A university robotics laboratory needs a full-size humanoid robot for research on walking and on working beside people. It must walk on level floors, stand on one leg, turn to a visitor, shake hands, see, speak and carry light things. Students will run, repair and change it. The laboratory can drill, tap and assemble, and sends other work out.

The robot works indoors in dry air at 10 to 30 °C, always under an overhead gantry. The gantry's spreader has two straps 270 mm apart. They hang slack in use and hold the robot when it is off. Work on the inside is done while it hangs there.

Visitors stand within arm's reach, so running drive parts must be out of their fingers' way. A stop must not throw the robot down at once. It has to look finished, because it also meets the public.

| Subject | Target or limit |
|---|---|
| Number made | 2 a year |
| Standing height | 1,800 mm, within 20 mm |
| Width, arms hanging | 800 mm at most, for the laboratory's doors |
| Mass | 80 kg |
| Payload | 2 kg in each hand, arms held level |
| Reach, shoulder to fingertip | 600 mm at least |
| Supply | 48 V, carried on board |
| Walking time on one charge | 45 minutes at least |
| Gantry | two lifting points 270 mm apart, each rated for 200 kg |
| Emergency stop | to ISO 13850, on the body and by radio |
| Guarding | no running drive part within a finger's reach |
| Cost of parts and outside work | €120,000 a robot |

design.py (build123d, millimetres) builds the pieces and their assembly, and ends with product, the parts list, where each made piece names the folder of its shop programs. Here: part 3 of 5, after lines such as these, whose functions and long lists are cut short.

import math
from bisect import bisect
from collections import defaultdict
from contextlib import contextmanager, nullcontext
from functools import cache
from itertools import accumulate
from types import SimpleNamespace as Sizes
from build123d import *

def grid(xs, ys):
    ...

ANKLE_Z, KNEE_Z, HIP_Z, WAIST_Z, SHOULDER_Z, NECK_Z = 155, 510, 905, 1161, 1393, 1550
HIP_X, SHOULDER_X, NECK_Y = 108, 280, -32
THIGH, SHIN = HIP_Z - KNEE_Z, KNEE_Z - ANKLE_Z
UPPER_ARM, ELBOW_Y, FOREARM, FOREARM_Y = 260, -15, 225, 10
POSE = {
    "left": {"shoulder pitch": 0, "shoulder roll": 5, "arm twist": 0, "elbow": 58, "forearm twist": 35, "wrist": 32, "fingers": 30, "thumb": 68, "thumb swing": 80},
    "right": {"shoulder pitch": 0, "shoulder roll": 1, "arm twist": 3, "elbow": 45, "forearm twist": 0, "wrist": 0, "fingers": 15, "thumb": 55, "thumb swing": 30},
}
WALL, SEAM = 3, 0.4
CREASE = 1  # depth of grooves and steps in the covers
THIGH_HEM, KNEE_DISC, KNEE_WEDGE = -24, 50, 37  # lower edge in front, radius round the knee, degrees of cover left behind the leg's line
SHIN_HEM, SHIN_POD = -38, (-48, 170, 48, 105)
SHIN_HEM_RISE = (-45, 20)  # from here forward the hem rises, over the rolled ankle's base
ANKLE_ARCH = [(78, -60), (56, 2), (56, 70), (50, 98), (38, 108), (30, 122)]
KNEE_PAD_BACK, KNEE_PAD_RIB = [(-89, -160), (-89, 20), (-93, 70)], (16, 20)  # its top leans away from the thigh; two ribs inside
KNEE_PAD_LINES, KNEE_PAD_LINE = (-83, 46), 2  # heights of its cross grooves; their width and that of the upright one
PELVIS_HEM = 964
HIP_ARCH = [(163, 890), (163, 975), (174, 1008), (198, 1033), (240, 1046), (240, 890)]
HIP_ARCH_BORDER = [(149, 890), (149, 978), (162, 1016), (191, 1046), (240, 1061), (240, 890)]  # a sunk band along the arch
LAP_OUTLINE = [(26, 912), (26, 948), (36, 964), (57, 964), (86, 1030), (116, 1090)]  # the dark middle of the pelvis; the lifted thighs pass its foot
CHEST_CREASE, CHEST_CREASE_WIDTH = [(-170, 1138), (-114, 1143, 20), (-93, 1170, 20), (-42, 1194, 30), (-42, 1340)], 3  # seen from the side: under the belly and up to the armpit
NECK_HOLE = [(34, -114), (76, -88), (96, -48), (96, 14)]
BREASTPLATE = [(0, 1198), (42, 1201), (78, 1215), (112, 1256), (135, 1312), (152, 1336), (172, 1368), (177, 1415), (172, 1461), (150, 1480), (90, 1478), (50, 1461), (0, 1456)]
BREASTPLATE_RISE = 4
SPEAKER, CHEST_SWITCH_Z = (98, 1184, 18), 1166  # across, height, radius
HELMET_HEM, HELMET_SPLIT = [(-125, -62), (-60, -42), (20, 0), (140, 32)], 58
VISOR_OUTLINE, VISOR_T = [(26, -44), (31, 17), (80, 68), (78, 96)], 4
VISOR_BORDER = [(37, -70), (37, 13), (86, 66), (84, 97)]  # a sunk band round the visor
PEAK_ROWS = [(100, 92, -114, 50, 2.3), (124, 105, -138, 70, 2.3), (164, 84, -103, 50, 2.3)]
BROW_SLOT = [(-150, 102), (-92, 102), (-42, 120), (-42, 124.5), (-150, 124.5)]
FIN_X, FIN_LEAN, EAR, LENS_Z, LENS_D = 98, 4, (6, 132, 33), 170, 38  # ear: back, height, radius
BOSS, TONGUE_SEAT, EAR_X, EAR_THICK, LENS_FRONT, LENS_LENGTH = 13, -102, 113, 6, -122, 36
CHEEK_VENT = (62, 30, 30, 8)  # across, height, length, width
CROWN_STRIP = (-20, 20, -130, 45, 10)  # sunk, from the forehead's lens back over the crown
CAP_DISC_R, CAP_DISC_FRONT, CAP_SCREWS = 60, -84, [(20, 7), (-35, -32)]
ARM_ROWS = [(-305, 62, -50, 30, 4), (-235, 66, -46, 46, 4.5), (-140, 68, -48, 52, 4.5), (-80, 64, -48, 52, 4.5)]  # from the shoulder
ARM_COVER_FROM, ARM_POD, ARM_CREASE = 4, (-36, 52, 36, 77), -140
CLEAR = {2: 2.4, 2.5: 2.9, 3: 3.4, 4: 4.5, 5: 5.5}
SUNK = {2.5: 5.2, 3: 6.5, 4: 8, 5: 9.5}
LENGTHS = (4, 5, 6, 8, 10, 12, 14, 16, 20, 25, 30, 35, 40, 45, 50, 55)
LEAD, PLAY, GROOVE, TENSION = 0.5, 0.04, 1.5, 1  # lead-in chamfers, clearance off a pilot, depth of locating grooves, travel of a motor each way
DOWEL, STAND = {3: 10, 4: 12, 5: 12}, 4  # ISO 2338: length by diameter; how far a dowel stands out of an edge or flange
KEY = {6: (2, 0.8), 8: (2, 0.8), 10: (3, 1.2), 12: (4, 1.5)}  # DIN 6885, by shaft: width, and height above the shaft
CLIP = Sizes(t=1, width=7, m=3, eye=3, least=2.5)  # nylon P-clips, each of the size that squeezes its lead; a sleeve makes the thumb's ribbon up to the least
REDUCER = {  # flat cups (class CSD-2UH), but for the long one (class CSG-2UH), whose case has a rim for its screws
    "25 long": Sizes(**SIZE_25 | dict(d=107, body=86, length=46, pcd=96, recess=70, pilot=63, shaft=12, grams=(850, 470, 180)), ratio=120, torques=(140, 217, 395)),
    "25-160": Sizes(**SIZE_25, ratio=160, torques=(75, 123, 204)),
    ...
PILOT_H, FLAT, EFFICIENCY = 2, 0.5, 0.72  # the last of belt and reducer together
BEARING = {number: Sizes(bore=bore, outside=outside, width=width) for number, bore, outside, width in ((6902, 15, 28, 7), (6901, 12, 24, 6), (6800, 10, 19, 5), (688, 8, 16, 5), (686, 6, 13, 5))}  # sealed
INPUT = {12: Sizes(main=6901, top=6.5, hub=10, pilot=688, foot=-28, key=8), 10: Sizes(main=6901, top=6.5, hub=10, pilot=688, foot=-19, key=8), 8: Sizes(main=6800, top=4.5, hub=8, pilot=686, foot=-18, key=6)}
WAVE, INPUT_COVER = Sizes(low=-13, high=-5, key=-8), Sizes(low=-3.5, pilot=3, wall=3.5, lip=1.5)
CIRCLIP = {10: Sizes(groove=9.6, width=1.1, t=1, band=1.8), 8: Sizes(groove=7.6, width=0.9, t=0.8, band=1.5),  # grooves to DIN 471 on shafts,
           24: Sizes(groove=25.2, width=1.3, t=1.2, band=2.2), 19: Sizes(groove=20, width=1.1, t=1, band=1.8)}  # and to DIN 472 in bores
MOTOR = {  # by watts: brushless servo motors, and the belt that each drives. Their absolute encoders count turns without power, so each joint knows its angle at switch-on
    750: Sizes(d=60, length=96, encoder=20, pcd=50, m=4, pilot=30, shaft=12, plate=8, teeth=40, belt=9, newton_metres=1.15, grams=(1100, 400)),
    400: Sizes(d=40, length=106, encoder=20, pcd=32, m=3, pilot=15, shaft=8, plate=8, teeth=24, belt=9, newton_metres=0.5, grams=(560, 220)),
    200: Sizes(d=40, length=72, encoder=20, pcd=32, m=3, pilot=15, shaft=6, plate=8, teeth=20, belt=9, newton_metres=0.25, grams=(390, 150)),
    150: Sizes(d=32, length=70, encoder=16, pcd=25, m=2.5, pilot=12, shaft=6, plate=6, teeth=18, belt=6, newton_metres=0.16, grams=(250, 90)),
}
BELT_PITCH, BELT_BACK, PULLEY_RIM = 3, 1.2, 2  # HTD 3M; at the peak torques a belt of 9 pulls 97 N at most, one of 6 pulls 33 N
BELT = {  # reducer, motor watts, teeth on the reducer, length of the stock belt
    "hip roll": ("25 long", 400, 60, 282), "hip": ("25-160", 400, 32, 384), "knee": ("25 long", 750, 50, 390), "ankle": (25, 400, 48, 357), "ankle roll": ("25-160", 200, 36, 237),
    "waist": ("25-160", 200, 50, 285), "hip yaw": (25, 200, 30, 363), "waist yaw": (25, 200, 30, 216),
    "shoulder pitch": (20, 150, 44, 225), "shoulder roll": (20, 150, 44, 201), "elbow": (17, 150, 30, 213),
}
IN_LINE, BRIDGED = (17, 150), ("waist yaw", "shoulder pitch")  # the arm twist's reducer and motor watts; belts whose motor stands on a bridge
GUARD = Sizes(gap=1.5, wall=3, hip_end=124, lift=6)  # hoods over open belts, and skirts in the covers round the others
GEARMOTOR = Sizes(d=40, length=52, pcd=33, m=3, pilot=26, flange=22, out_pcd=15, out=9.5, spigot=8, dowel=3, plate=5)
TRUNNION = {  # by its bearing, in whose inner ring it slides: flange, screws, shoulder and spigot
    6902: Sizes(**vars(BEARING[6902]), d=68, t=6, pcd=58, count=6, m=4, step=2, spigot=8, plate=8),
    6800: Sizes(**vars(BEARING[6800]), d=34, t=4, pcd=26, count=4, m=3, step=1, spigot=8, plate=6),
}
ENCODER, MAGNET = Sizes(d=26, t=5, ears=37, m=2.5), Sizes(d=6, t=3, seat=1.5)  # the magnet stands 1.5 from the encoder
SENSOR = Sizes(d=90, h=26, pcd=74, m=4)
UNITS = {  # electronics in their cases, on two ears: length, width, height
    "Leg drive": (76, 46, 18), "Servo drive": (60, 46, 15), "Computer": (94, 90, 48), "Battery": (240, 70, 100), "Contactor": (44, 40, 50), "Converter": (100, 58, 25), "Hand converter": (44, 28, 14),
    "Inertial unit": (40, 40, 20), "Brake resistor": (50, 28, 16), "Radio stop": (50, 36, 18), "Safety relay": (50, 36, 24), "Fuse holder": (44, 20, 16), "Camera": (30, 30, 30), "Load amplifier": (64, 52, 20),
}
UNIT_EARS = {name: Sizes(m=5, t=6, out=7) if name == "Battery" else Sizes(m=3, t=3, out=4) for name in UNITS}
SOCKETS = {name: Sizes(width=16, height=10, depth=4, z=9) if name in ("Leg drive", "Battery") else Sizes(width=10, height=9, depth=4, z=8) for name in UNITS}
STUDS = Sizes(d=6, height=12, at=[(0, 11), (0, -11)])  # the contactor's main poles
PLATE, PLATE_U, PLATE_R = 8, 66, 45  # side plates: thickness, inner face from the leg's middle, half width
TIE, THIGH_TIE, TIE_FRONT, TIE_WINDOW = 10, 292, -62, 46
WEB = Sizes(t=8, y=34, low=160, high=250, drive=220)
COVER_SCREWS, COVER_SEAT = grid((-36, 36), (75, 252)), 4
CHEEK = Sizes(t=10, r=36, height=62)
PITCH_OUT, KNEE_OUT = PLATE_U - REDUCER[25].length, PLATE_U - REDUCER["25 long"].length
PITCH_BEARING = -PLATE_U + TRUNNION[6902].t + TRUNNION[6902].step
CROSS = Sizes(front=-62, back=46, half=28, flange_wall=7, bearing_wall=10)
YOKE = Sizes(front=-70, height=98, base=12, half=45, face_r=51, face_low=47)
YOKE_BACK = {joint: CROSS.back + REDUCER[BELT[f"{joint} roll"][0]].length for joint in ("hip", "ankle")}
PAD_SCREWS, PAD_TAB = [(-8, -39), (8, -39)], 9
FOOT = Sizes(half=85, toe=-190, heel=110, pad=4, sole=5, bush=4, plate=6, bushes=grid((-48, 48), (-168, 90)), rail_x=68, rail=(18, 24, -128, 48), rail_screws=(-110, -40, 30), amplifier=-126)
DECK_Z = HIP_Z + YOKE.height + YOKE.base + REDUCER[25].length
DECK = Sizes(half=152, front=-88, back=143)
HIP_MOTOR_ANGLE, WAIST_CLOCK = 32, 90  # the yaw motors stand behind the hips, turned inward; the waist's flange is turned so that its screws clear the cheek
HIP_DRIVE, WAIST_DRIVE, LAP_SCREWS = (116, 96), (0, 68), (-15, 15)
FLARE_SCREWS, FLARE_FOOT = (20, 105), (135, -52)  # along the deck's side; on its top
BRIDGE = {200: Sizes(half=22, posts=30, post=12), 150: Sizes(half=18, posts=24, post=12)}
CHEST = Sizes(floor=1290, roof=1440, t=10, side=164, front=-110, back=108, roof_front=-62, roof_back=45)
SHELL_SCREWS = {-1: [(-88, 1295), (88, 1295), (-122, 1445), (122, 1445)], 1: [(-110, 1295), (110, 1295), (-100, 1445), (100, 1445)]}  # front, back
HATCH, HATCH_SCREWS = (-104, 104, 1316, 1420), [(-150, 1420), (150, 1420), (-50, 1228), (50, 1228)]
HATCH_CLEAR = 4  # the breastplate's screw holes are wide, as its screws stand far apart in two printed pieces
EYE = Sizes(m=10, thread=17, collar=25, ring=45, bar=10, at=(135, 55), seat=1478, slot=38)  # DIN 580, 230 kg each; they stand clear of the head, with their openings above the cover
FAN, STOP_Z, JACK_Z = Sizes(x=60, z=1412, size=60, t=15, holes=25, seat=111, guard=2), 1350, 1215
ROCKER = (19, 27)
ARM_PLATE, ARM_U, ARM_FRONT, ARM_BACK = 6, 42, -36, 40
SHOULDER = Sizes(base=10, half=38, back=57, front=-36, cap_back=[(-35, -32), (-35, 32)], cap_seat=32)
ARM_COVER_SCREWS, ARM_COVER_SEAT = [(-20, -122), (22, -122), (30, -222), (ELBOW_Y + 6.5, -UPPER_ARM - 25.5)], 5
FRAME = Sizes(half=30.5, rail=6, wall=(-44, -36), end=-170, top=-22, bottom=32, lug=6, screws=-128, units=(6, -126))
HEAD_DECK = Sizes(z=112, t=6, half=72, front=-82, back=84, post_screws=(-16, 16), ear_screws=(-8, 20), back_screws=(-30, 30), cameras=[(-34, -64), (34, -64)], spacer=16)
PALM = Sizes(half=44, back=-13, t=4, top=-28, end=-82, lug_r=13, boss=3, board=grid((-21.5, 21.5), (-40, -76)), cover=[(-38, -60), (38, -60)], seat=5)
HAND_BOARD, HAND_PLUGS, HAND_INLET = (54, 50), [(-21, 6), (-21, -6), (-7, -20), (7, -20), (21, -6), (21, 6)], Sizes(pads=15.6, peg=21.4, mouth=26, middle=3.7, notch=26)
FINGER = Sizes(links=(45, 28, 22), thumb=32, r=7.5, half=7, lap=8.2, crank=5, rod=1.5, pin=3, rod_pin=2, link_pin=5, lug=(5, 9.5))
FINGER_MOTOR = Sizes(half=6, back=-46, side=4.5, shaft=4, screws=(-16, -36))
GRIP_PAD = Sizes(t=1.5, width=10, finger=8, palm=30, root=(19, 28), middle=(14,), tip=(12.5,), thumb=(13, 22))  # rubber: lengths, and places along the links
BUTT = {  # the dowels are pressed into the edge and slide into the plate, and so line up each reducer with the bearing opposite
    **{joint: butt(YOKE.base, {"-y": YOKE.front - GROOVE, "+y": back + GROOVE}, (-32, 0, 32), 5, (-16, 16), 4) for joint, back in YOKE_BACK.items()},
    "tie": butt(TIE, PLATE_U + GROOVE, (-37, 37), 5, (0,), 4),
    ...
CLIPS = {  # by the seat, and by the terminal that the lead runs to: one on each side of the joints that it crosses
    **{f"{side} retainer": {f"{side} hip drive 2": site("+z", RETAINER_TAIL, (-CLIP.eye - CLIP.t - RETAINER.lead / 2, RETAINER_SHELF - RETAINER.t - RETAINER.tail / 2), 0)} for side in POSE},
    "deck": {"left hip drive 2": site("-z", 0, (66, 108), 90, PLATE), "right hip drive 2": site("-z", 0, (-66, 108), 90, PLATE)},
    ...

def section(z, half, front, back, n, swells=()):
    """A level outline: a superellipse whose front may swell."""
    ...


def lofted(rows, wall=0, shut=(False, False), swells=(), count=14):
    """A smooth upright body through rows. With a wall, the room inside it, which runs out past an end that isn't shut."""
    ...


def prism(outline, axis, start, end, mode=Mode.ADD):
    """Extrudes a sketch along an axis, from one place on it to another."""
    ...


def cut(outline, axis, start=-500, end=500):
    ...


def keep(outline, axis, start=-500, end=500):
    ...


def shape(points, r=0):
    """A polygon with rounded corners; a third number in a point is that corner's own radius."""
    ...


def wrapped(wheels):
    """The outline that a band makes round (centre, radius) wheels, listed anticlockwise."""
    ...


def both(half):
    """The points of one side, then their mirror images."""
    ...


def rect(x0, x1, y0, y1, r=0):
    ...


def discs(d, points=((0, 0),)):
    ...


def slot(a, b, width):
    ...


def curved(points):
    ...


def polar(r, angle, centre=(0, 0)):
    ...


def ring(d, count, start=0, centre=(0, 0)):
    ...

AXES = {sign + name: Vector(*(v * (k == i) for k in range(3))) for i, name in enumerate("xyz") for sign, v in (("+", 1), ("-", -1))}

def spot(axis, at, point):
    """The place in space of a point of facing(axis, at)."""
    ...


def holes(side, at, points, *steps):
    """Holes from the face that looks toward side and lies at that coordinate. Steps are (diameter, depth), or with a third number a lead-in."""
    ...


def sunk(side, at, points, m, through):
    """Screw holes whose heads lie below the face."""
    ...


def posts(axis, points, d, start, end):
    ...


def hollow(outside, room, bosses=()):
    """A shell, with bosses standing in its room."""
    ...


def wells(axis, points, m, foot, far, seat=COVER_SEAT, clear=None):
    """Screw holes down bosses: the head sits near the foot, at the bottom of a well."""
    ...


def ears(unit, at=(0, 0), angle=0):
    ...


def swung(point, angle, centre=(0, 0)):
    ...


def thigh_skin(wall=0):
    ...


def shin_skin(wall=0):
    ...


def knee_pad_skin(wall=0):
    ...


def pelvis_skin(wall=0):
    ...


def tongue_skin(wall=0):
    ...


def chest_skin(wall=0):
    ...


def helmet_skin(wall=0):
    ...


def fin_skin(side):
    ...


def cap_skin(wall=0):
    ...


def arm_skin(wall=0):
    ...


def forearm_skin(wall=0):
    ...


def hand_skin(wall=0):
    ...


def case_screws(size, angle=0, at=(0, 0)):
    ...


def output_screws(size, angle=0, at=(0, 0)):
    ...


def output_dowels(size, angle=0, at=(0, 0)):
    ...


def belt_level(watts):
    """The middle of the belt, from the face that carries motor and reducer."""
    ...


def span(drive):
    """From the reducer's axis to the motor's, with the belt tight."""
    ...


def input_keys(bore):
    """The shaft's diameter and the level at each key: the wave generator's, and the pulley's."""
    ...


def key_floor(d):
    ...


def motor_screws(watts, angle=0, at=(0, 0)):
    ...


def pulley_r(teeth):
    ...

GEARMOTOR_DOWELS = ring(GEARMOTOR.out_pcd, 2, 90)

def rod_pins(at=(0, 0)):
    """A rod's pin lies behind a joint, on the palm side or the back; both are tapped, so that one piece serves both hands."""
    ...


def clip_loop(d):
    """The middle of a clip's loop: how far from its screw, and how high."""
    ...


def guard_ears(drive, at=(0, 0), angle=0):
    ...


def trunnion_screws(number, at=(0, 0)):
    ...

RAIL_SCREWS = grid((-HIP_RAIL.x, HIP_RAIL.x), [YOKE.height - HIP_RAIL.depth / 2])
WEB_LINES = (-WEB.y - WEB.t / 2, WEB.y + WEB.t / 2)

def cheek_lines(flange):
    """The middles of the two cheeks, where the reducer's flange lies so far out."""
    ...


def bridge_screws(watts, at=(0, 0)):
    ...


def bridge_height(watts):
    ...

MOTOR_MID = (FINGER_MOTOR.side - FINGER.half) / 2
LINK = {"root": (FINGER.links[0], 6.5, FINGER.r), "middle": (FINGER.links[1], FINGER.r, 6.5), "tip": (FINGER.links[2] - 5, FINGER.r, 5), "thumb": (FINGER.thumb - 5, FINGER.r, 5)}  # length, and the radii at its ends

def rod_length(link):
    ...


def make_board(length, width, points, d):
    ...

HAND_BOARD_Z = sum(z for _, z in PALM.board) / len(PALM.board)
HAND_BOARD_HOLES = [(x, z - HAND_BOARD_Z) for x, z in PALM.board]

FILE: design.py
def make_hand_board():
    with BuildPart() as p:
        add(make_board(*HAND_BOARD, HAND_BOARD_HOLES, 2.7))
        cut(discs(3, [(0, HAND_INLET.peg)]), "z")  # for the inlet's peg
    return p.part


# ---------------------------------------------------------------- covers, cut from the skin
FAN_SCREWS = [(side * (FAN.x - k * FAN.holes), FAN.z + k * FAN.holes) for side in (1, -1) for k in (1, -1)]


def belt_room(drive, wall=0):
    """The outline that keeps clear of a belt and its pulleys."""
    _, watts, teeth, _ = BELT[drive]
    wheels = [((0, 0), pulley_r(teeth) + BELT_BACK), ((0, span(drive)), pulley_r(MOTOR[watts].teeth) + PULLEY_RIM)]
    return wrapped([(at, r + GUARD.gap + wall) for at, r in wheels])


def skirt(drive, plate, far):
    """A wall from a cover down to the screw heads on a plate, which keeps fingers out of the belt."""
    with BuildPart() as p:
        prism(belt_room(drive, GUARD.wall), "x", plate + math.copysign(GUARD.lift, far), far)
        cut(belt_room(drive), "x", plate, far)
    return p.part


def leg_shell(skin, drive, belt_sides):
    face = PLATE_U + PLATE
    hollow(skin(), skin(WALL), [boss for side in (1, -1) for boss in posts("x", COVER_SCREWS, BOSS - 1, side * face, side * 130)] + [skirt(drive, side * face, side * 130) for side in belt_sides])
    for side in (1, -1):
        wells("x", COVER_SCREWS, 4, side * face, side * 130)


def half_of(whole, axis, side, at=0):
    with BuildPart() as p:
        add(whole)
        split(bisect_by=Plane(AXES["+" + axis] * (at + side * SEAM / 2), z_dir=AXES["+" + axis] * side))
    return p.part


def crease(skin, outline, axis, start=-500, end=500):
    """What a shallow groove or step takes out of a cover's face."""
    with BuildPart() as p:
        prism(outline, axis, start, end)
        add(skin(CREASE), mode=Mode.SUBTRACT)
    return p.part


def less_disc(outline, d, at=(0, 0)):
    with BuildSketch() as s:
        add(outline)
        add(discs(d, [at]), mode=Mode.SUBTRACT)
    return s.sketch


@cache
def thigh_shell():
    with BuildPart() as p:
        leg_shell(thigh_skin, "knee", [1])
        rise = polar(220, 90 - KNEE_WEDGE)
        cut(less_disc(shape([(-130, THIGH_HEM), (0, THIGH_HEM), (0, 0), rise, (rise[0], -80), (-130, -80)]), 2 * KNEE_DISC), "x", -89, 96)
        cut(rect(-21, 21, 268, 320, 8), "x", PLATE_U, 130)  # the hood of the hip's belt lies here
        cut(rect(-110, 2 - PLATE_U - PLATE, 262, 320, 8), "y")  # the tongue passes here when the thigh is lifted
    return p.part


@cache
def make_thigh_cover(side):
    return half_of(thigh_shell(), "x", side)


@cache
def shin_shell():
    deck, (start, rise) = SHIN - CHEEK.height - TIE, SHIN_HEM_RISE
    with BuildPart() as p:
        leg_shell(shin_skin, "ankle", [1, -1])
        cut(shape(both([ANKLE_ARCH[0], *((*q, 8) for q in ANKLE_ARCH[1:])])), "y")
        cut(shape(both([(80, -60), (72, 5, 20), (50, 70)])), "y", 55, 130)  # the roll drive swings here
        cut(less_disc(shape([(-130, -80), (130, -80), (130, SHIN_HEM), (start, SHIN_HEM), (-130, SHIN_HEM + rise)]), 2 * KNEE_DISC + 1), "x", -92, 92)
        cut(discs(2 * KNEE_DISC + 8, [(0, SHIN)]), "x")
        cut(shape([(0, SHIN), polar(220, KNEE_WEDGE - 90, (0, SHIN)), (140, SHIN)]), "x")
        cut(rect(-23, 23, deck - PAD_TAB - 0.5, deck + 0.5), "y", -120, -60)
    return p.part


def make_shin_cover(side):
    return half_of(shin_shell(), "x", side)


def make_guard(drive):
    """A hood that stands on the plate. The hip's ends where the belt runs in under the thigh's cover, and a bridged belt's at its bridge."""
    g, (size, watts, *_), lugs = GUARD, BELT[drive], guard_ears(drive)
    top = MOTOR[watts].belt + 2 * PULLEY_RIM + 1 + g.gap
    with BuildPart() as p:
        prism(belt_room(drive, g.wall), "z", 0, top + g.wall)
        fillet(p.faces().sort_by(Axis.Z)[-1].edges(), g.wall)
        prism(slot(*lugs, 9), "z", 0, COVER_SEAT)
        cut(belt_room(drive), "z", 0, top)
        cut(discs(CLEAR[3], lugs), "z")
        cut(discs(SUNK[REDUCER[size].m], case_screws(size)), "z", 0, g.lift)
        if drive == "hip" or drive in BRIDGED:
            cut(rect(-50, 50, g.hip_end if drive == "hip" else span(drive) - BRIDGE[watts].half - 2 * TENSION, 200), "z")
    return p.part


def make_knee_pad():
    deck = -CHEEK.height - TIE
    with BuildPart() as p:
        near, far = KNEE_PAD_RIB
        hollow(knee_pad_skin(), knee_pad_skin(WALL), [Solid.make_box(far - near, 100, 300, Plane((x, -130, -200))) for x in (near, -far)])
        keep(shape([*KNEE_PAD_BACK, (-130, 70), (-130, -160)]), "x")
        half = KNEE_PAD_LINE / 2
        for line in (rect(-half, half, -160, 70), *(rect(-60, 60, z - half, z + half) for z in KNEE_PAD_LINES)):
            add(crease(knee_pad_skin, line, "y", -130, -80), mode=Mode.SUBTRACT)
        prism(rect(-22, 22, -103.5, -33.5, 2), "z", deck - PAD_TAB, deck)
        cut(discs(CLEAR[4], PAD_SCREWS), "z", deck - PAD_TAB, deck)
    return p.part


def deck_edge(places):
    return grid(places, [DECK_Z + PLATE / 2])


@cache
def pelvis_shell():
    lap, flare = deck_edge(LAP_SCREWS), deck_edge(FLARE_SCREWS)
    with BuildPart() as p:
        hollow(pelvis_skin(), pelvis_skin(WALL), [*posts("x", flare, BOSS, DECK.half, 250), *posts("z", [FLARE_FOOT], BOSS, DECK_Z + PLATE, 1100)])
        wells("x", flare, 4, DECK.half, 250)
        prism(discs(11, lap), "y", TONGUE_SEAT, DECK.front)
        cut(discs(CLEAR[4], lap), "y", -120, DECK.front)
        cut(discs(REDUCER[25].d + 4), "z", DECK_Z, 1100)
    return p.part


@cache
def make_hip_flare():
    """It slides off sideways under the waist, and so opens the yaw belt and the screws that hold the leg."""
    with BuildPart() as p:
        add(half_of(pelvis_shell(), "x", 1))
        arch, border = (shape([line[0], *((*q, 25) for q in line[1:4]), *line[4:]]) for line in (HIP_ARCH, HIP_ARCH_BORDER))
        add(crease(pelvis_skin, border, "y"), mode=Mode.SUBTRACT)
        cut(arch, "y")
        cut(rect(-10, 300, 880, PELVIS_HEM), "y")
        cut(shape(both([(x + SEAM, z) for x, z in LAP_OUTLINE])), "y", -200, -38)
        cut(rect(-64, 64, -50, 96, 30), "z", 1070, 1100)  # the waist's reducer and the legs' cables
    return p.part


def make_lap_panel():
    with BuildPart() as p:
        add(pelvis_shell())
        keep(shape(both(LAP_OUTLINE)), "y", -200, -38 - SEAM)
    return p.part


def make_tongue():
    lap = deck_edge(LAP_SCREWS)
    with BuildPart() as p:
        hollow(tongue_skin(), tongue_skin(WALL), posts("y", lap, BOSS, -130, TONGUE_SEAT))
        add(pelvis_skin(-0.3), mode=Mode.SUBTRACT)
        cut(rect(-110, -60, 890, LAP_OUTLINE[1][1], 4), "x")  # the screws of the lifted thighs pass behind it
        wells("y", lap, 4, TONGUE_SEAT, -140, 7)
    return p.part


@cache
def on_chest(x, z, way=-1):
    """The plane that touches the chest's skin there, in front or behind."""
    point, normal = max(chest_skin().find_intersection_points(Axis((x, 0, z), (0, way, 0))), key=lambda hit: way * hit[0].Y)
    normal = normal * math.copysign(1, way * normal.Y)
    return Plane(point, x_dir=Vector(0, 0, 1).cross(normal), z_dir=normal)


def panel(plane, face, backing, depth):
    """A flat place sunk into a curved wall."""
    extrude(plane.offset(-depth - WALL) * backing, WALL - 0.5)
    extrude(plane.offset(-depth - WALL) * face, WALL)
    extrude(plane.offset(-depth) * face, 10, mode=Mode.SUBTRACT)
    extrude(plane.offset(-depth - WALL) * face, -6, mode=Mode.SUBTRACT)


def hatch_seats():
    return [((x, z), round(on_chest(x, z).origin.Y) + 8) for x, z in HATCH_SCREWS]


def shell_foot(way, z):
    return {(-1, True): CHEST.front, (1, True): CHEST.back, (-1, False): CHEST.roof_front, (1, False): CHEST.roof_back}[way, z < CHEST.roof]


@cache
def chest_shell():
    bosses = [b for way, points in SHELL_SCREWS.items() for q in points for b in posts("y", [q], BOSS, shell_foot(way, q[1]), way * 200)]
    bosses += [b for q, y in hatch_seats() for b in posts("y", [q], 17, y + 10, -200)]
    bosses += [Solid.make_box(FAN.size + 2, 60, FAN.size + 2, Plane((x - FAN.size / 2 - 1, FAN.seat, FAN.z - FAN.size / 2 - 1))) for x in (FAN.x, -FAN.x)]
    with BuildPart() as p:
        hollow(chest_skin(), chest_skin(WALL), bosses)
        cut(slot((0, SHOULDER_Z - 14), (0, SHOULDER_Z - 6), 104), "x")  # the shoulder's reducer and the loop of the arm's cables
        cut(shape(both(NECK_HOLE), 16), "z", CHEST.roof + CHEST.t, 1500)  # the chin dips into it, however the head is turned
    return p.part


def chest_half(way):
    add(half_of(chest_shell(), "y", way))
    for q in SHELL_SCREWS[way]:
        wells("y", [q], 4, shell_foot(way, q[1]), way * 200)


def make_chest_front():
    x, z, r = SPEAKER
    with BuildPart() as p:
        chest_half(-1)
        for x0, y0 in both([EYE.at]):  # tongues that close the back's slots up to the lifting eyes
            with BuildPart():
                add(chest_shell())
                keep(rect(x0 - EYE.slot / 2 + SEAM, x0 + EYE.slot / 2 - SEAM, -10, y0 - EYE.collar / 2 - 1), "z", EYE.seat - 10, 1500)
        upper = [(y - CHEST_CREASE_WIDTH, level + CHEST_CREASE_WIDTH, *corner) for y, level, *corner in CHEST_CREASE[::-1]]
        add(crease(chest_skin, shape(CHEST_CREASE + upper), "x"), mode=Mode.SUBTRACT)
        cut(rect(*HATCH, 20), "y", -200, -115)
        for q, y in hatch_seats():
            add(posts("y", [q], 11.8, y, -200) + posts("y", [q], 4, y, y + 7.5), mode=Mode.SUBTRACT)
        for side in (1, -1):
            plane = on_chest(side * x, z)
            panel(plane, discs(2 * r + 0.6), discs(2 * r + 5), 2.5)
            extrude(plane * discs(2, [(0, 0), *ring(12, 6), *ring(24, 12)]), -8, mode=Mode.SUBTRACT)
        plane, (w, h) = on_chest(0, CHEST_SWITCH_Z), (ROCKER[0] / 2, ROCKER[1] / 2)
        panel(plane, rect(-w - 2.5, w + 2.5, -h - 2.5, h + 2.5, 2), rect(-w - 5, w + 5, -h - 5, h + 5, 2), 1.5)
        extrude(plane * rect(-w, w, -h, h), -8, mode=Mode.SUBTRACT)
    return p.part


def make_chest_back():
    # Each fan seals on a duct behind its grille, and blows over battery, drives and computers; the air leaves round the floor and by the hem
    # The seats of stop button and charging jack, and slots that let the cover come off while the robot hangs by its eyes
    throat = FAN.size - 4
    with BuildPart() as p:
        chest_half(1)
        add(posts("y", FAN_SCREWS, 4, FAN.seat, FAN.seat + 9), mode=Mode.SUBTRACT)
        for x in (-FAN.x, FAN.x):
            with BuildPart(mode=Mode.SUBTRACT):
                prism(discs(throat, [(x, FAN.z)]), "y", FAN.seat, 200)
                for z in range(FAN.z - 21, FAN.z + 22, 7):
                    cut(rect(x - throat, x + throat, z - 1, z + 1), "y", FAN.seat + 4, 200)
        for x, y in both([EYE.at]):
            cut(rect(x - EYE.slot / 2, x + EYE.slot / 2, -20, y + EYE.collar / 2 + 1, 8), "z", EYE.seat - 10, 1500)
        for z, seat, hole in ((STOP_Z, 34, 22.3), (JACK_Z, 16, 8.3)):
            panel(plane := on_chest(0, z, 1), discs(seat), discs(seat + 5), 1)
            extrude(plane * discs(hole), -8, mode=Mode.SUBTRACT)
    return p.part


def make_breastplate():
    """The hatch over the computers."""
    with BuildPart() as p:
        add(chest_skin(-BREASTPLATE_RISE))
        keep(curved(both(BREASTPLATE)), "y", -250, -50)
        add(chest_skin(-0.4).cut(*(b for q, y in hatch_seats() for b in posts("y", [q], 11, y, -200))), mode=Mode.SUBTRACT)
        for q, y in hatch_seats():
            wells("y", [q], 3, y, -200, clear=HATCH_CLEAR)
    return p.part


def ear_screws():
    return grid(HEAD_DECK.ear_screws, [HEAD_DECK.z + HEAD_DECK.t / 2])


def nape_screws():
    return grid(HEAD_DECK.back_screws, [HEAD_DECK.z + HEAD_DECK.t / 2])


@cache
def helmet_shell():
    y, z, r = EAR
    bosses = [b for side in (1, -1) for b in posts("x", ear_screws(), 9, side * HEAD_DECK.half, side * 130)] + posts("y", nape_screws(), 11, HEAD_DECK.back, 150)
    with BuildPart() as p:
        add(helmet_skin())
        add(Solid.make_loft([section(*row) for row in PEAK_ROWS], ruled=True))
        for side in (1, -1):
            add(fin_skin(side))
        prism(discs(2 * r + 3, [(y, z)]), "x", -EAR_X, EAR_X)
        add(helmet_skin(WALL).cut(*bosses), mode=Mode.SUBTRACT)
        cut(shape([*HELMET_HEM, (140, -99), (-125, -99)]), "x")
    return p.part


def make_helmet_front():
    x, z, length, width = CHEEK_VENT
    with BuildPart() as p:
        add(half_of(helmet_shell(), "y", -1, HELMET_SPLIT))
        add(crease(helmet_skin, shape(both(VISOR_BORDER), 4), "y", -150, -40), mode=Mode.SUBTRACT)
        add(crease(helmet_skin, rect(*CROWN_STRIP), "z", LENS_Z, 300), mode=Mode.SUBTRACT)
        cut(shape(both(VISOR_OUTLINE), 4), "y", -150, -40)
        cut(shape(BROW_SLOT), "x")
        prism(discs(LENS_D + 10, [(0, LENS_Z)]), "y", LENS_FRONT, LENS_FRONT + LENS_LENGTH + 10)
        holes("-y", LENS_FRONT, [(0, LENS_Z)], (LENS_D + 0.2, LENS_LENGTH), (12, LENS_LENGTH + 10))
        for side in (1, -1):
            cut(slot(*((side * a, b) for a, b in ring(length - width, 2, 48, (x, z))), width), "y", -150, -30)
        cut(discs(CLEAR[3], ear_screws()), "x")
    return p.part


def make_helmet_back():
    with BuildPart() as p:
        add(half_of(helmet_shell(), "y", 1, HELMET_SPLIT))
        wells("y", nape_screws(), 3, HEAD_DECK.back, 150)
    return p.part


def make_brow():
    """The dark band under the peak, which lies in a slot of the helmet."""
    high = BROW_SLOT[-1][1]
    with BuildPart() as p:
        add(helmet_shell())
        keep(shape([(y - 0.1, z + (0.1 if z < high else -0.1)) for y, z in BROW_SLOT]), "x")
    return p.part


def make_visor():
    """It lies behind the helmet's window and the cheek vents."""
    with BuildPart() as p:
        add(helmet_skin(WALL + 0.1))
        keep(shape(both([(31, -47), (44, -5), (76, 22), (88, 62), (86, 101)]), 5), "y", -150, -48)
        add(helmet_skin(WALL + VISOR_T), mode=Mode.SUBTRACT)
    return p.part


def make_ear():
    y, z, r = EAR
    with BuildPart() as p:
        prism(discs(2 * r), "z", 0, EAR_THICK)
        fillet(p.edges().sort_by(Axis.Z)[-1], 4)
        sunk("+z", EAR_THICK, [(a - y, b - z) for a, b in ear_screws()], 3, EAR_THICK)
    return p.part

@cache
def cap_shell():
    front, back = SHOULDER.front - ARM_PLATE, SHOULDER.back + ARM_PLATE
    with BuildPart() as p:
        hollow(cap_skin(), cap_skin(WALL), posts("y", CAP_SCREWS, 10, front, -100) + posts("y", SHOULDER.cap_back, 10, back, 100))
        wells("y", CAP_SCREWS, 3, front, -100, SHOULDER.cap_seat)
        wells("y", SHOULDER.cap_back, 3, back, 100)
        cut(rect(-80, 40, -50, 54, 8), "z", -100, -40)  # the arm's top turns in it when the arm swings inward
        cut(rect(-12, 100, -33, 33, 10), "z")
    return p.part


@cache
def make_cap(side):
    return half_of(cap_shell(), "y", side)


@cache
def make_arm_cover():
    face = ARM_U + ARM_PLATE
    with BuildPart() as p:
        hollow(arm_skin(), arm_skin(WALL), posts("x", ARM_COVER_SCREWS, 10, face, 90))
        split(bisect_by=Plane.YZ.offset(ARM_COVER_FROM))
        low = -UPPER_ARM - 60
        cut(shape([(-70, -160), (-38, -168), (-38, low), (-70, low)]), "x", 0, face + 2)  # the forearm folds up here
        cut(rect(-70, 70, low, 42 - UPPER_ARM), "x", 0, face + 2)
        cut(less_disc(rect(-70, 70, low, 12 - UPPER_ARM), 2 * ARM_POD[2] + 6, (ELBOW_Y + 3, -UPPER_ARM)), "x", 0, 70)
        add(posts("x", ARM_COVER_SCREWS, 10, face, face + 3))
        wells("x", ARM_COVER_SCREWS, 3, face, 90, ARM_COVER_SEAT)
        with BuildPart(mode=Mode.SUBTRACT):
            add(arm_skin())
            keep(rect(-70, 70, ARM_CREASE - 1.5, ARM_CREASE + 1.5), "x")
            add(lofted(ARM_ROWS, CREASE, count=8), mode=Mode.SUBTRACT)
    return p.part


def forearm_screws():
    return grid((FRAME.rail / 2 - FRAME.half, FRAME.half - FRAME.rail / 2), [FRAME.screws])


@cache
def forearm_shell():
    with BuildPart() as p:
        hollow(forearm_skin(), forearm_skin(WALL), posts("y", forearm_screws(), 10, FRAME.top, -70) + posts("y", forearm_screws(), 10, FRAME.bottom, 70))
        cut(shape([(-50, -186), (-16, -192, 8), (-8, -230), (-50, -230)]), "x")  # the wrist turns here
        cut(shape([(70, -186), (36, -192, 8), (28, -230), (70, -230)]), "x")
        wells("y", forearm_screws(), 3, FRAME.top, -70)
        wells("y", forearm_screws(), 3, FRAME.bottom, 70)
    return p.part


def make_forearm_cover(side):
    return half_of(forearm_shell(), "y", side, FOREARM_Y + 13)


def make_hand_cover():
    with BuildPart() as p:
        hollow(hand_skin(), hand_skin(2), posts("y", PALM.cover, 8.5, PALM.back, -50))
        split(bisect_by=Plane((0, PALM.back, 0), z_dir=(0, -1, 0)))
        cut(rect(-60, 60, -30, 0), "y", PALM.back - 8, 0)  # the wrist's motor passes here
        cut(rect(-HAND_INLET.notch / 2, HAND_INLET.notch / 2, HAND_BOARD_Z + HAND_INLET.pads + 3, 0, 4), "y")  # and the hand's plug and lead lie here
        wells("y", PALM.cover, 2.5, PALM.back, -50, PALM.seat)
    return p.part


# ---------------------------------------------------------------- placing: each copy gets its place, its body and its step of the order
PLACES, BODIES, STEPS = defaultdict(list), defaultdict(list), [[]]
JOINTS, DRIVES, COUPLES, LOOPS, JOINS, TOOLS = [], [], [], [], [], []
LINKS, TERMINALS, CLAMPS = {}, {}, {}  # the frame of each body, of each place where a lead leaves along z, and of each clip's loop


def listed(v):
    return [round(c, 4) for c in v]


class Frame:
    """Axes fixed in a body. Those of the right side are mirror images of the left's."""

    def __init__(self, body, origin, x, y, z):
        self.body, self.origin, self.x, self.y, self.z = body, origin, x, y, z
        self.hand = 1 if x.cross(y).dot(z) > 0 else -1

    def way(self, v):
        v = AXES[v] if isinstance(v, str) else Vector(*v)
        return self.x * v.X + self.y * v.Y + self.z * v.Z

    def point(self, p):
        return self.origin + self.way(p)

    def at(self, p=(0, 0, 0), z="+z", x=None):
        x = x or ("+y" if z in ("+x", "-x") else "+x")
        z, x = self.way(z), self.way(x)
        return Frame(self.body, self.point(p), x, z.cross(x) * self.hand, z)

    def up(self, z):
        return self.at((0, 0, z))

    def spun(self, angle, axis="+z"):
        about = Axis((0, 0, 0), self.way(axis) * self.hand)
        return Frame(self.body, self.origin, *(v.rotate(about, angle) for v in (self.x, self.y, self.z)))

    def on(self, body):
        return Frame(getattr(body, "body", body), self.origin, self.x, self.y, self.z)


def place(piece, f, mirror="x"):
    """mirror: the piece's own axis across which it is symmetric; a "handed" piece has a left and a right one."""
    if mirror == "handed":
        piece, mirror = f"{piece} {'left' if f.hand > 0 else 'right'}", "x"
    PLACES[piece].append(Plane(f.origin, x_dir=f.x * (f.hand if mirror == "x" else 1), z_dir=f.z * (f.hand if mirror == "z" else 1)).location)
    BODIES[f.body].append(name := f"{piece}-{len(PLACES[piece])}")
    return name


def step(names, f=None, way=None, travel=40):
    """way: where it comes from; a list of moves gives its path from its place outward."""
    STEPS[-1].append({"put": names})
    if STEPS[-1][1:] and isinstance(way, list):
        STEPS[-1][-1]["path"] = [listed(f.way(move)) for move in way]
    elif STEPS[-1][1:]:
        STEPS[-1][-1] |= {"from": listed(f.way(way)), "travel": travel}


def put(piece, f, way="+z", travel=40, mirror="x"):
    step([name := place(piece, f, mirror)], f, way, travel)
    return name


@contextmanager
def group(name, f, way, travel=60):
    STEPS.append([])
    yield
    steps = STEPS.pop()
    STEPS[-1].append({"group": name, "steps": steps})
    step(["@" + name], f, way, travel)


def screws(f, side, at, points, m, grip, reach=None, kind="Screw", travel=None, path=None):
    """Heads on the face that looks toward side; each passes grip and goes up to reach into its thread."""
    length = max(k for k in LENGTHS if k <= grip + (reach or 2 * m))
    step([place(f"{kind} M{m}x{length}", f.at(spot(side[1], at, p), side)) for p in points], f, path or side, travel or length + 2)


def hinge(name, f, axis, limits=None, pose=0, body=None, after=None):
    """Adds a joint at f's origin, and gives the frame of the body that it moves, as posed. after: the limb that the controller first moves out of its way."""
    JOINTS.append({"name": name, "type": "hinge", "on": f.body, "moves": body or name, "at": listed(f.origin), "axis": listed(f.way(axis) * f.hand)})
    if limits:
        JOINTS[-1]["range"] = [round(limit - pose, 2) for limit in limits]
    if after:
        JOINTS[-1]["after"] = after
    LINKS[body or name] = f.spun(pose, axis).on(body or name)
    return LINKS[body or name]


def drive(joint, by, rated, peak, speed):
    DRIVES.append({"joint": joint, "by": by, "rated": round(rated, 1), "peak": peak, "speed": speed, "brake": False})


def dowels(host, f, side, at, points, d, stand=STAND, join="press"):
    """Set into the face that looks toward side."""
    step(pins := [place(f"Dowel {d}x{DOWEL[d]}", f.at(spot(side[1], at, p), side).up(stand - DOWEL[d])) for p in points], f, side, DOWEL[d])
    JOINS.extend([pin, host, join] for pin in pins)


def edge_dowels(host, f, kind):
    b = BUTT[kind]
    for side, at in b.edges.items():
        dowels(host, f, side, at, grid(b.dowels, [b.t / 2]), b.d)
    return host


def put_dowelled(piece, f, kind, way, travel=40, mirror="x"):
    with group(f"{piece.lower()} {len(PLACES[piece]) + 1}", f, way, travel):
        edge_dowels(put(piece, f, mirror=mirror), f, kind)


def butt_screws(kind, f, side, at, grip, xs=None, ys=None):
    b = BUTT[kind]
    screws(f, side, at, grid(xs or b.screws, ys or b.screws), b.m, grip)


def groove_screws(kind, plate, low, t):
    butt_screws(kind, plate, "+z", t, t - GROOVE, ys=[low + BUTT[kind].t / 2])


OFF_DOWELS = STAND + 2  # a move that frees a piece from its dowels


class Gear:
    """A strain wave joint. f lies on the face that carries the reducer's case, z toward the pulley and y toward the motor. lead: the way that the motor's lead leaves."""

    def __init__(self, joint, kind, f, output, peak, speed, clock=0, lead="-z"):
        self.joint, self.kind, self.f, self.output, self.clock, self.rating, self.lead = joint, kind, f, output, clock, (peak, speed), lead
        self.size, self.watts = BELT.get(kind, IN_LINE)[:2]
        self.g, self.m = REDUCER[self.size], MOTOR[self.watts]
        self.teeth = BELT[kind][2] if kind in BELT else self.m.teeth
        self.rotor = hinge(f"{joint} rotor", f, "+z")

    def reducer(self, way):
        f, g, name = self.f, self.g, f"Reducer {self.size}"
        output = f.spun(self.clock).on(self.output)
        with group(f"{self.joint} reducer", f, way, 50):
            parts = [place(f"{name} case", f), place(f"{name} output", output)]
            step(parts if self.kind in BELT else [*parts, wave := place(f"{name} hub", self.rotor)])
            dowels(parts[1], output, "-z", -g.length, output_dowels(self.size), g.dowel, DOWEL[g.dowel] / 2)
            if self.kind in BELT:
                with group(f"{self.joint} input", f, "+z", 40):
                    wave = self.input_shaft()
        self.wave, joint = wave, next(j for j in JOINTS if j["name"] == self.joint)
        sense = round(Vector(*joint["axis"]).dot(f.z) * f.hand) * (1 if joint["on"] == f.body else -1)
        COUPLES.append({"follows": self.rotor.body, "drive": self.joint, "ratio": -g.ratio * sense, "between": [wave, parts[1]], "unit": True})

    def input_shaft(self):
        """Built on the bench, where each inner ring is pressed by its own face; then it slides into the reducer. Gives the wave generator."""
        f, rotor, bore, i = self.f, self.rotor, self.g.shaft, INPUT[self.g.shaft]
        shaft, main = put(f"Input shaft {bore}", rotor), BEARING[i.main]

        def press_on(number, top, housing):
            low = rotor.up(top - BEARING[number].width)
            step(rings := [place(f"Bearing {number} outer", low.on(housing)), place(f"Bearing {number} inner", low)], f, "-z", 45)
            JOINS.append([rings[1], shaft, "press"])

        press_on(i.main, i.top, f)
        cover = put(f"Input cover {str(self.size).removesuffix('-160')}", f, travel=30)
        JOINS.append([put(f"Circlip {main.outside}", f.up(i.top - main.width - CIRCLIP[main.outside].t), "-z", 45), cover, "snap"])
        for d, z in input_keys(bore):
            put(f"Key {KEY[d][0]}x{i.key}", rotor.at((0, key_floor(d), z), "+y", "+z"), travel=30)
        wave = put(f"Reducer {self.size} input", rotor, "-z", 45)
        JOINS.append([put(f"Circlip {i.hub}", rotor.up(WAVE.low - CIRCLIP[i.hub].t), "-z", 30), shaft, "snap"])
        press_on(i.pilot, i.foot, self.output)
        return wave

    def fix_case(self, plate=None, path=None):
        screws(self.f, "+z", plate or self.g.plate, case_screws(self.size), self.g.m, plate or self.g.plate, path=path)

    def fix_output(self, wall):
        screws(self.f.on(self.output), "-z", -self.g.length - wall, output_screws(self.size, self.clock), self.g.out_m, wall)

    def pulley(self, f, teeth, shaft):
        f = f.up(belt_level(self.watts))
        name = put(f"Pulley {teeth} bore {shaft}", f)
        put("Set screw M3x3", f.at((0, shaft / 2 + KEY[shaft][1] + 3, 0), "+y"), travel=pulley_r(teeth) + 2)
        return name

    def motor(self, f, shaft, grip=None):
        m, end = self.m, -self.m.length - self.m.encoder
        parts = [place(f"Motor {self.watts} W", f), place(f"Rotor {self.watts} W", f.on(shaft))]
        step(parts, f, "-z", 25)
        TERMINALS[f"{self.joint} motor"] = f.at((0, 0, end), "-z") if self.lead == "-z" else f.at((0, 0, end + m.encoder / 2), self.lead, "+z").up(m.d / 2 - 3)
        grip = grip or m.plate - m.m - 0.2
        screws(f, "+z", grip, motor_screws(self.watts), m.m, grip)
        drive(self.joint, parts, min(m.newton_metres * self.g.ratio * self.teeth / m.teeth * EFFICIENCY, self.g.torques[0]), *self.rating)
        return parts

    def belt(self, out=()):
        """The endless belt is looped round the motor's pulley, for which "wound" stands, simplified. With the motor or its bridge slid in, it slips over the reducer's plain pulley."""
        wheel, level, bridged = self.pulley(self.rotor, self.teeth, self.g.shaft), belt_level(self.watts), self.kind in BRIDGED
        f = self.f.at((0, span(self.kind), 2 * level), "-z", "-x") if bridged else self.f.at((0, span(self.kind), 0))
        shaft = hinge(f"{self.joint} motor", f, "-z" if bridged else "+z")
        with group(f"{self.joint} bridge", f, "-z", 30) if bridged else nullcontext():
            if bridged:
                put(f"Motor bridge {self.watts} W", f)
            self.motor(f, shaft)
            pinion = self.pulley(shaft, self.m.teeth, self.m.shaft)
            STEPS[-1].append({"put": [belt := place(f"Belt {self.kind}", self.f.up(level))], "in_place": "wound"})
        if bridged:
            screws(f.at(z="-z", x="-x"), "+z", 0, bridge_screws(self.watts), 4, bridge_height(self.watts), self.m.plate + 1, path=[(0, 0, 30), *out])
        COUPLES.append({"follows": shaft.body, "drive": self.rotor.body, "between": [pinion, wheel], "belt": belt})

    def guard(self, out=()):
        """out: the moves that lead on into the open, here and for a bridge's screws."""
        put(f"Guard {self.kind}", self.f.up(self.m.plate), [(0, 0, 30), *out])
        screws(self.f, "+z", self.m.plate + COVER_SEAT, guard_ears(self.kind), 3, COVER_SEAT, kind="Button screw", path=[(0, 0, 30), *out])


def bearing(number, f, housing, pin, joint=None):
    """f lies on the wall's outer face, z outward. Only the outer ring is pressed."""
    t = TRUNNION[number]
    rings = [place(f"Bearing {number} outer", f.up(-t.width)), place(f"Bearing {number} inner", f.up(-t.width).on(pin))]
    step(rings, f, "+z", 12)
    JOINS.append([rings[0], housing, "press"])
    if joint:
        put("Joint encoder", seat := f.at((0, 0, -CHEEK.t), "-z"), "+z", 10)
        TERMINALS[f"{joint} encoder"] = seat.up(ENCODER.t)
        screws(f, "+z", -ENCODER.m - 0.5, ring(ENCODER.ears, 2, 90), ENCODER.m, CHEEK.t - ENCODER.m - 0.5)


def trunnion(number, plate, at=(0, 0)):
    t, f = TRUNNION[number], plate.at((*at, 0), "-z")
    pin = put(f"Trunnion {number}", f)
    screws(plate, "+z", t.plate, trunnion_screws(number, at), t.m, t.plate, t.t)
    if number == 6902:
        JOINS.append([put("Encoder magnet", f.up(t.t + t.step + t.width - MAGNET.seat)), pin, "glue"])


def spacers(f, points, height):
    step([place(f"Spacer {height}", f.at((*p, 0))) for p in points], f, "+z", 10)


def unit(name, called, f, at=(0, 0), angle=0, plate=6, way="+z", spacer=0):
    """Its sockets are numbered along the +y side, then along the other; a and b are two leads of one plug."""
    f, (length, width, height), ear, socket = f.at((*at, spacer)).spun(angle), UNITS[name], UNIT_EARS[name], SOCKETS[name]
    if spacer:
        spacers(f.up(-spacer), ears(name), spacer)
    put(name, f, way, 30)
    screws(f, "+z", ear.t, ears(name), ear.m, ear.t + spacer, min(plate, 2 * ear.m + 1))
    for k, (side, third) in enumerate(grid((1, -1), (-1, 0, 1)), 1):
        for lead, off in (("", 0), ("a", -2), ("b", 2)):
            TERMINALS[f"{called} {k}{lead}"] = f.at((third * length / 3 + off, side * (width / 2 - socket.depth), socket.z), (0, side, 0))
    for k, (x, y) in enumerate(STUDS.at if name == "Contactor" else (), 1):
        TERMINALS[f"{called} stud {k}"] = f.at((x - STUDS.d / 2, y, height + STUDS.height / 2), "-x")


def clamp(seat, f, lift=10, out=None):
    """Each clip is closed round its lead as that is laid, and screwed to the piece whose frame is f. It comes down by lift; out: the way that leads on into the open."""
    for lead, s in CLIPS[seat].items():
        d = max(CLIP.least, next(row[0] for row in TRUNK_CABLES + LIMB_CABLES if row[3] == lead))
        foot, (aside, high), grip = f.at(spot(s.side[1], s.at, s.point), s.side).spun(s.angle), clip_loop(d), 2 * CLIP.t
        path = out and [AXES[s.side] * lift, AXES[out] * 200]
        step([place(f"P-clip {d}", foot, "y")], f, path or s.side, 3)
        screws(f, s.side, s.at + sum(AXES[s.side]) * grip, [s.point], CLIP.m, grip, min(s.wall or math.inf, 2 * CLIP.m), "Button screw", path=path)
        CLAMPS[f.body, f.hand, lead] = foot.at((aside, 0, high), "+y")


def gearmotor(joint, f, output, speed, way="-z", lead="-z"):
    """The gearmotor with its flange turned as the posed link that it carries."""
    parts = [place("Gearmotor", f), place("Gearmotor flange", output)]
    step(parts, f, way, 20)
    screws(f, "+z", GEARMOTOR.plate, ring(GEARMOTOR.pcd, 4, 45), 3, GEARMOTOR.plate)
    dowels(parts[1], output, "+z", GEARMOTOR.out, GEARMOTOR_DOWELS, GEARMOTOR.dowel, join="glue")  # retaining compound spares its ball pair the press
    drive(joint, parts, 4.5, 6, speed)
    TERMINALS[f"{joint} motor"] = f.at((0, 0, -GEARMOTOR.length), "-z") if lead == "-z" else f.at((0, 0, 3 - GEARMOTOR.length), lead, "+z").up(GEARMOTOR.d / 2 - 5)


def fix_flange(f, wall):
    """f lies on a gearmotor's flange."""
    screws(f, "+z", wall, ring(GEARMOTOR.out_pcd, 4, 45), 3, wall)


# ---------------------------------------------------------------- legs
def cross_with_gears(cross, roll, pitch):
    body = put("Cross", cross, mirror="z")
    for gear in (roll, pitch):
        gear.reducer("+z")
        gear.fix_output(CROSS.flange_wall)
    bearing(6902, cross.at((0, CROSS.front, 0), "-y", "+z"), body, roll.f, roll.joint)
    bearing(6902, cross.at((PITCH_BEARING, 0, 0), "-x"), body, pitch.f, pitch.joint)


def yoke_screws(plate):
    groove_screws("hip", plate, YOKE.height, PLATE)


def yoke_front(name, piece, yoke):
    plate = yoke.at((0, YOKE.front, 0), "-y")
    with group(name, plate, "+z", 30):
        put(piece, plate)
        trunnion(6902, plate)
    yoke_screws(plate)


def yoke_back(yoke, joint):
    return yoke.at((0, YOKE_BACK[joint], 0), "+y", "-x")


def side_plate(link, side):
    return link.at((side * PLATE_U, 0, 0), "+x" if side > 0 else "-x", "+y" if side > 0 else "-y")


def plate_screws(plate, tie):
    groove_screws("tie", plate, tie, PLATE)
    butt_screws("leg web", plate, "+z", PLATE, PLATE, xs=WEB_LINES)


def leg_webs(link, drive_name, behind):
    """The front and the back web; gives the one that carries the link's drive."""
    for y, z, x in ((-WEB.y, "-y", "+x"), (WEB.y, "+y", "-x")):
        with group(f"{link.body} {'back' if y > 0 else 'front'} web", link, "-x", 140):
            edge_dowels(put("Leg web", web := link.at((0, y, 0), z, x)), web, "leg web")
            if (y > 0) == behind:
                unit("Leg drive", drive_name, (carrier := web).up(WEB.t), (0, WEB.drive))
    return carrier


def cheek(piece, f, pin=None, joint=None):
    """With its dowels; the far one takes the bearing for a trunnion."""
    name = edge_dowels(put(piece, f), f, "cheek")
    if pin:
        bearing(6902, f.up(CHEEK.t), name, pin, joint)


def leg(side, root):
    hip = root.at((HIP_X, 0, HIP_Z))
    yoke = hinge(f"{side} hip yaw", hip, "+z", (-15, 30), body=f"{side} hip yoke")
    cross = hinge(f"{side} hip roll", yoke, "-y", (-20, 30), body=f"{side} hip cross", after={f"{other} hip roll": 28 for other in POSE if other != side})
    thigh = hinge(f"{side} hip pitch", cross, "-x", (-40, 87), body=f"{side} thigh", after={f"{side} shoulder roll": 40}).up(-THIGH)
    knee = hinge(f"{side} knee", thigh, "+x", (-5, 103), body=f"{side} shin")
    shin = knee.up(-SHIN)
    ankle = hinge(f"{side} ankle pitch", shin, "-x", (-20, 45), body=f"{side} ankle cross")
    foot = hinge(f"{side} ankle roll", ankle, "-y", (-20, 20), body=f"{side} foot")
    stirrup = foot.at(z="-z", x="-x")  # the hip's yoke, upside down
    hip_yaw = Gear(f"{side} hip yaw", "hip yaw", root.at((HIP_X, 0, DECK_Z)).spun(HIP_MOTOR_ANGLE), yoke, 80, 300, -HIP_MOTOR_ANGLE, "+x")
    hip_roll = Gear(f"{side} hip roll", "hip roll", yoke_back(yoke, "hip"), cross, 150, 150, 90, "-x")
    hip_pitch = Gear(f"{side} hip pitch", "hip", side_plate(thigh.up(THIGH), 1).spun(180), cross, 150, 210, lead="-y")
    knee_gear = Gear(f"{side} knee", "knee", side_plate(thigh, 1), knee, 200, 250, lead="+x")
    ankle_pitch = Gear(f"{side} ankle pitch", "ankle", side_plate(shin, 1), ankle, 120, 225, lead="-x")
    ankle_roll = Gear(f"{side} ankle roll", "ankle roll", yoke_back(stirrup, "ankle"), ankle, 120, 150, 90)
    unit("Leg drive", f"{side} hip drive", root.at((*HIP_DRIVE, DECK_Z), "-z"), angle=90, plate=PLATE)
    with group(f"{side} leg", root, "-z", 60):
        cross_with_gears(cross, hip_roll, hip_pitch)
        clamp("hip cross", cross, 20, "+z")
        put("Hip back", hip_roll.f)
        hip_roll.fix_case()
        hip_roll.belt()
        with group(f"{side} hip base", yoke, [(0, -OFF_DOWELS, 0), (0, 0, 40)]):
            hip_yaw.reducer("+z")
            edge_dowels(put("Hip base", base := yoke.at((0, 0, YOKE.height + YOKE.base), "-z", "-x")), base, "hip")
            hip_yaw.fix_output(YOKE.base - 5.5)
        yoke_screws(hip_roll.f)
        screws(hip_roll.f, "+z", PLATE, RAIL_SCREWS, 5, PLATE)
        yoke_front(f"{side} hip front", "Hip plate", yoke)

        outer, inner = side_plate(thigh, 1), side_plate(thigh, -1)
        put("Thigh drive plate", outer)
        hip_pitch.fix_case()
        knee_gear.reducer("-z")
        knee_gear.fix_case()
        hip_pitch.belt()
        knee_gear.belt()
        put_dowelled("Thigh tie", thigh.up(THIGH_TIE), "tie", [(-OFF_DOWELS, 0, 0), (0, -130, 0)])
        thigh_web = leg_webs(thigh, f"{side} thigh drive", True)
        plate_screws(outer, THIGH_TIE)
        with group(f"{side} knee cheek", near := knee.at((KNEE_OUT - CHEEK.t, 0, 0), "+x"), "-z", 40):
            cheek("Flange cheek", near)
        knee_gear.fix_output(CHEEK.t)
        deck, far = knee.up(-CHEEK.height - TIE), knee.at((PITCH_BEARING + CHEEK.t, 0, 0), "-x", "-y")
        with group(f"{side} knee deck", deck, [(0, 0, -OFF_DOWELS), (0, -150, 0)]):
            cheek("Bearing cheek", far, thigh, knee_gear.joint)
            edge_dowels(put("Knee deck", deck, "-z", mirror="y"), deck, "tie")
            butt_screws("cheek", deck, "-z", 0, TIE, xs=cheek_lines(KNEE_OUT)[1:])
        butt_screws("cheek", deck, "-z", 0, TIE, xs=cheek_lines(KNEE_OUT)[:1])
        with group(f"{side} thigh side", inner, "+z", 30):
            put("Thigh idle plate", inner)
            trunnion(6902, inner)
            trunnion(6902, inner, (0, THIGH))
        plate_screws(inner, THIGH_TIE)
        put("Knee pad", knee, "-y", 80)
        screws(deck, "-z", -PAD_TAB, PAD_SCREWS, 4, PAD_TAB)

        outer, inner, tie = side_plate(shin, 1), side_plate(shin, -1), SHIN - CHEEK.height - TIE
        with group(f"{side} ankle", outer, "+z", 130):
            cross_with_gears(ankle, ankle_roll, ankle_pitch)
            put("Yoke back", ankle_roll.f)
            ankle_roll.fix_case()
            ankle_roll.belt()
            put("Shin drive plate", outer)
            ankle_pitch.fix_case()
            ankle_pitch.belt()
        shin_web = leg_webs(shin, f"{side} shin drive", False)
        plate_screws(outer, tie)
        with group(f"{side} shin side", inner, "+z", 30):
            put("Shin idle plate", inner)
            trunnion(6902, inner)
        plate_screws(inner, tie)
        with group(f"{side} sole", foot, [(0, -OFF_DOWELS, 0), (0, 0, -60)]):
            foot_plate, ankle_base = sole(side, foot.up(-ANKLE_Z))
        yoke_screws(ankle_roll.f)
        yoke_front(f"{side} ankle front", "Ankle plate", stirrup)

        for seat in (("hip base", base), ("thigh tie", thigh.up(THIGH_TIE)), ("thigh web", thigh_web), ("knee cheek", near, 30, "+x"), ("shin web", shin_web),
                     ("ankle cross", ankle, 30, "-y"), ("ankle base", ankle_base, 30, "-x"), ("foot plate", foot_plate, 40, "-y")):
            clamp(*seat)
        for gear in (hip_roll, hip_pitch, ankle_roll):
            gear.guard()
        for way, half in ((1, "outer"), (-1, "inner")):
            put(f"Thigh cover {half}", thigh, (way, 0, 0), 110, "handed")
            put("Shin cover " + ("left" if way * shin.hand > 0 else "right"), shin, (way, 0, 0), 110)
            for link in (thigh, shin):
                screws(side_plate(link, way), "+z", PLATE + COVER_SEAT, COVER_SCREWS, 4, COVER_SEAT, kind="Button screw")
    hip_yaw.fix_case()
    hip_yaw.belt()
    hip_yaw.guard()


def sole(side, floor):
    f = FOOT
    plate = floor.up(f.pad + f.sole + f.bush)
    top = plate.up(f.plate)
    put("Foot plate", plate)
    sensor, d = put("Force sensor", top), REDUCER[20].dowel
    dowels(sensor, top, "+z", SENSOR.h, output_dowels(20), d, DOWEL[d] / 2, "glue")  # retaining compound spares its gauges the press
    screws(plate, "-z", 0, ring(SENSOR.pcd, 6), SENSOR.m, f.plate, kind="Button screw")
    step([place("Foot rail", top.at((x, 0, 0))) for x in (-f.rail_x, f.rail_x)], top, "+z")
    screws(plate, "-z", 0, grid((-f.rail_x, f.rail_x), f.rail_screws), 4, f.plate, kind="Button screw")
    unit("Load amplifier", f"{side} amplifier", top, (0, f.amplifier))
    TERMINALS[f"{side} force sensor"] = top.at((0, -SENSOR.d / 2, SOCKETS["Load amplifier"].z), "-y")
    with group(f"{side} ankle base", base := top.up(SENSOR.h), "+z", 40):
        edge_dowels(put("Yoke base", base), base, "ankle")
    screws(top, "+z", SENSOR.h + YOKE.base - 5.5, output_screws(20), 5, YOKE.base - 5.5)
    step([place("Foot bush", plate.at((*p, -f.bush))) for p in f.bushes], plate, "-z")
    under = put("Sole plate", floor.up(f.pad), "-z")
    step([place("Shoulder screw 5x10", top.at((*p, 0))) for p in f.bushes], top, "+z", 20)
    JOINS.append([put("Sole pad", floor, "-z"), under, "glue"])
    return plate, base


# ---------------------------------------------------------------- hands and arms
def follow(angle, link):
    """The four-bar of a finger: how far the next link is bent when this one is bent by angle, and the rod's two pins."""
    a, joint = swung(rod_pins()[0], -angle), (FINGER.links[link], 0)
    d = math.dist(a, joint)
    spread = math.degrees(math.acos((d * d + FINGER.crank ** 2 - rod_length(link) ** 2) / (2 * d * FINGER.crank)))
    direction = math.degrees(math.atan2(a[1], a[0] - joint[0])) + spread
    return (direction + 135 + 180) % 360 - 180, a, polar(FINGER.crank, direction, joint)


def rod(name, first, near, far, link, bend, side):
    """From a pin in the link before to a pin in the link after; near is the frame of the link between them."""
    _, a, b = follow(bend, link)
    face, way = side * FINGER.half, "+z" if side > 0 else "-z"
    start = near.at((*a, face), way).on(first)
    bar = hinge(name, start, "+z").spun(side * math.degrees(math.atan2(b[1] - a[1], b[0] - a[0])))
    put(f"Finger rod {FINGER.links[link]}", bar.up((FINGER.rod_pin - FINGER.rod) / 2), mirror="y")
    step([place("Shoulder screw 3x2", f.up(FINGER.rod_pin)) for f in (start, near.at((*b, face), way).on(far))], start, "+z", 8)
    LOOPS.append({"between": [name, far.body], "at": listed(near.point((*b, face))), "axis": listed(near.z)})


def finger_motor(joint, f, output):
    parts = [place("Finger motor", f, "y"), place("Finger shaft", output, "y")]
    drive(joint, parts, 0.5, 1.1, 240)
    TERMINALS[f"{joint} motor"] = f.at((FINGER_MOTOR.back, 0, MOTOR_MID), "-x")
    return parts


def lug_screw(f):
    put("Set screw M2x4", f.at((FLAT - FINGER_MOTOR.shaft / 2 - 4, 0, sum(FINGER.lug) / 2), "-x"), travel=8)


def grip_pads(host, f, link, z):
    """Glued to the link's palm side, which leans as the link tapers."""
    length, root, tip = LINK[link]
    face = f.spun(math.degrees(math.asin((tip - root) / length))).at((0, root, z), "+y")
    for x in getattr(GRIP_PAD, link):
        JOINS.append([put("Finger pad", face.at((x, 0, 0)), travel=3), host, "glue"])
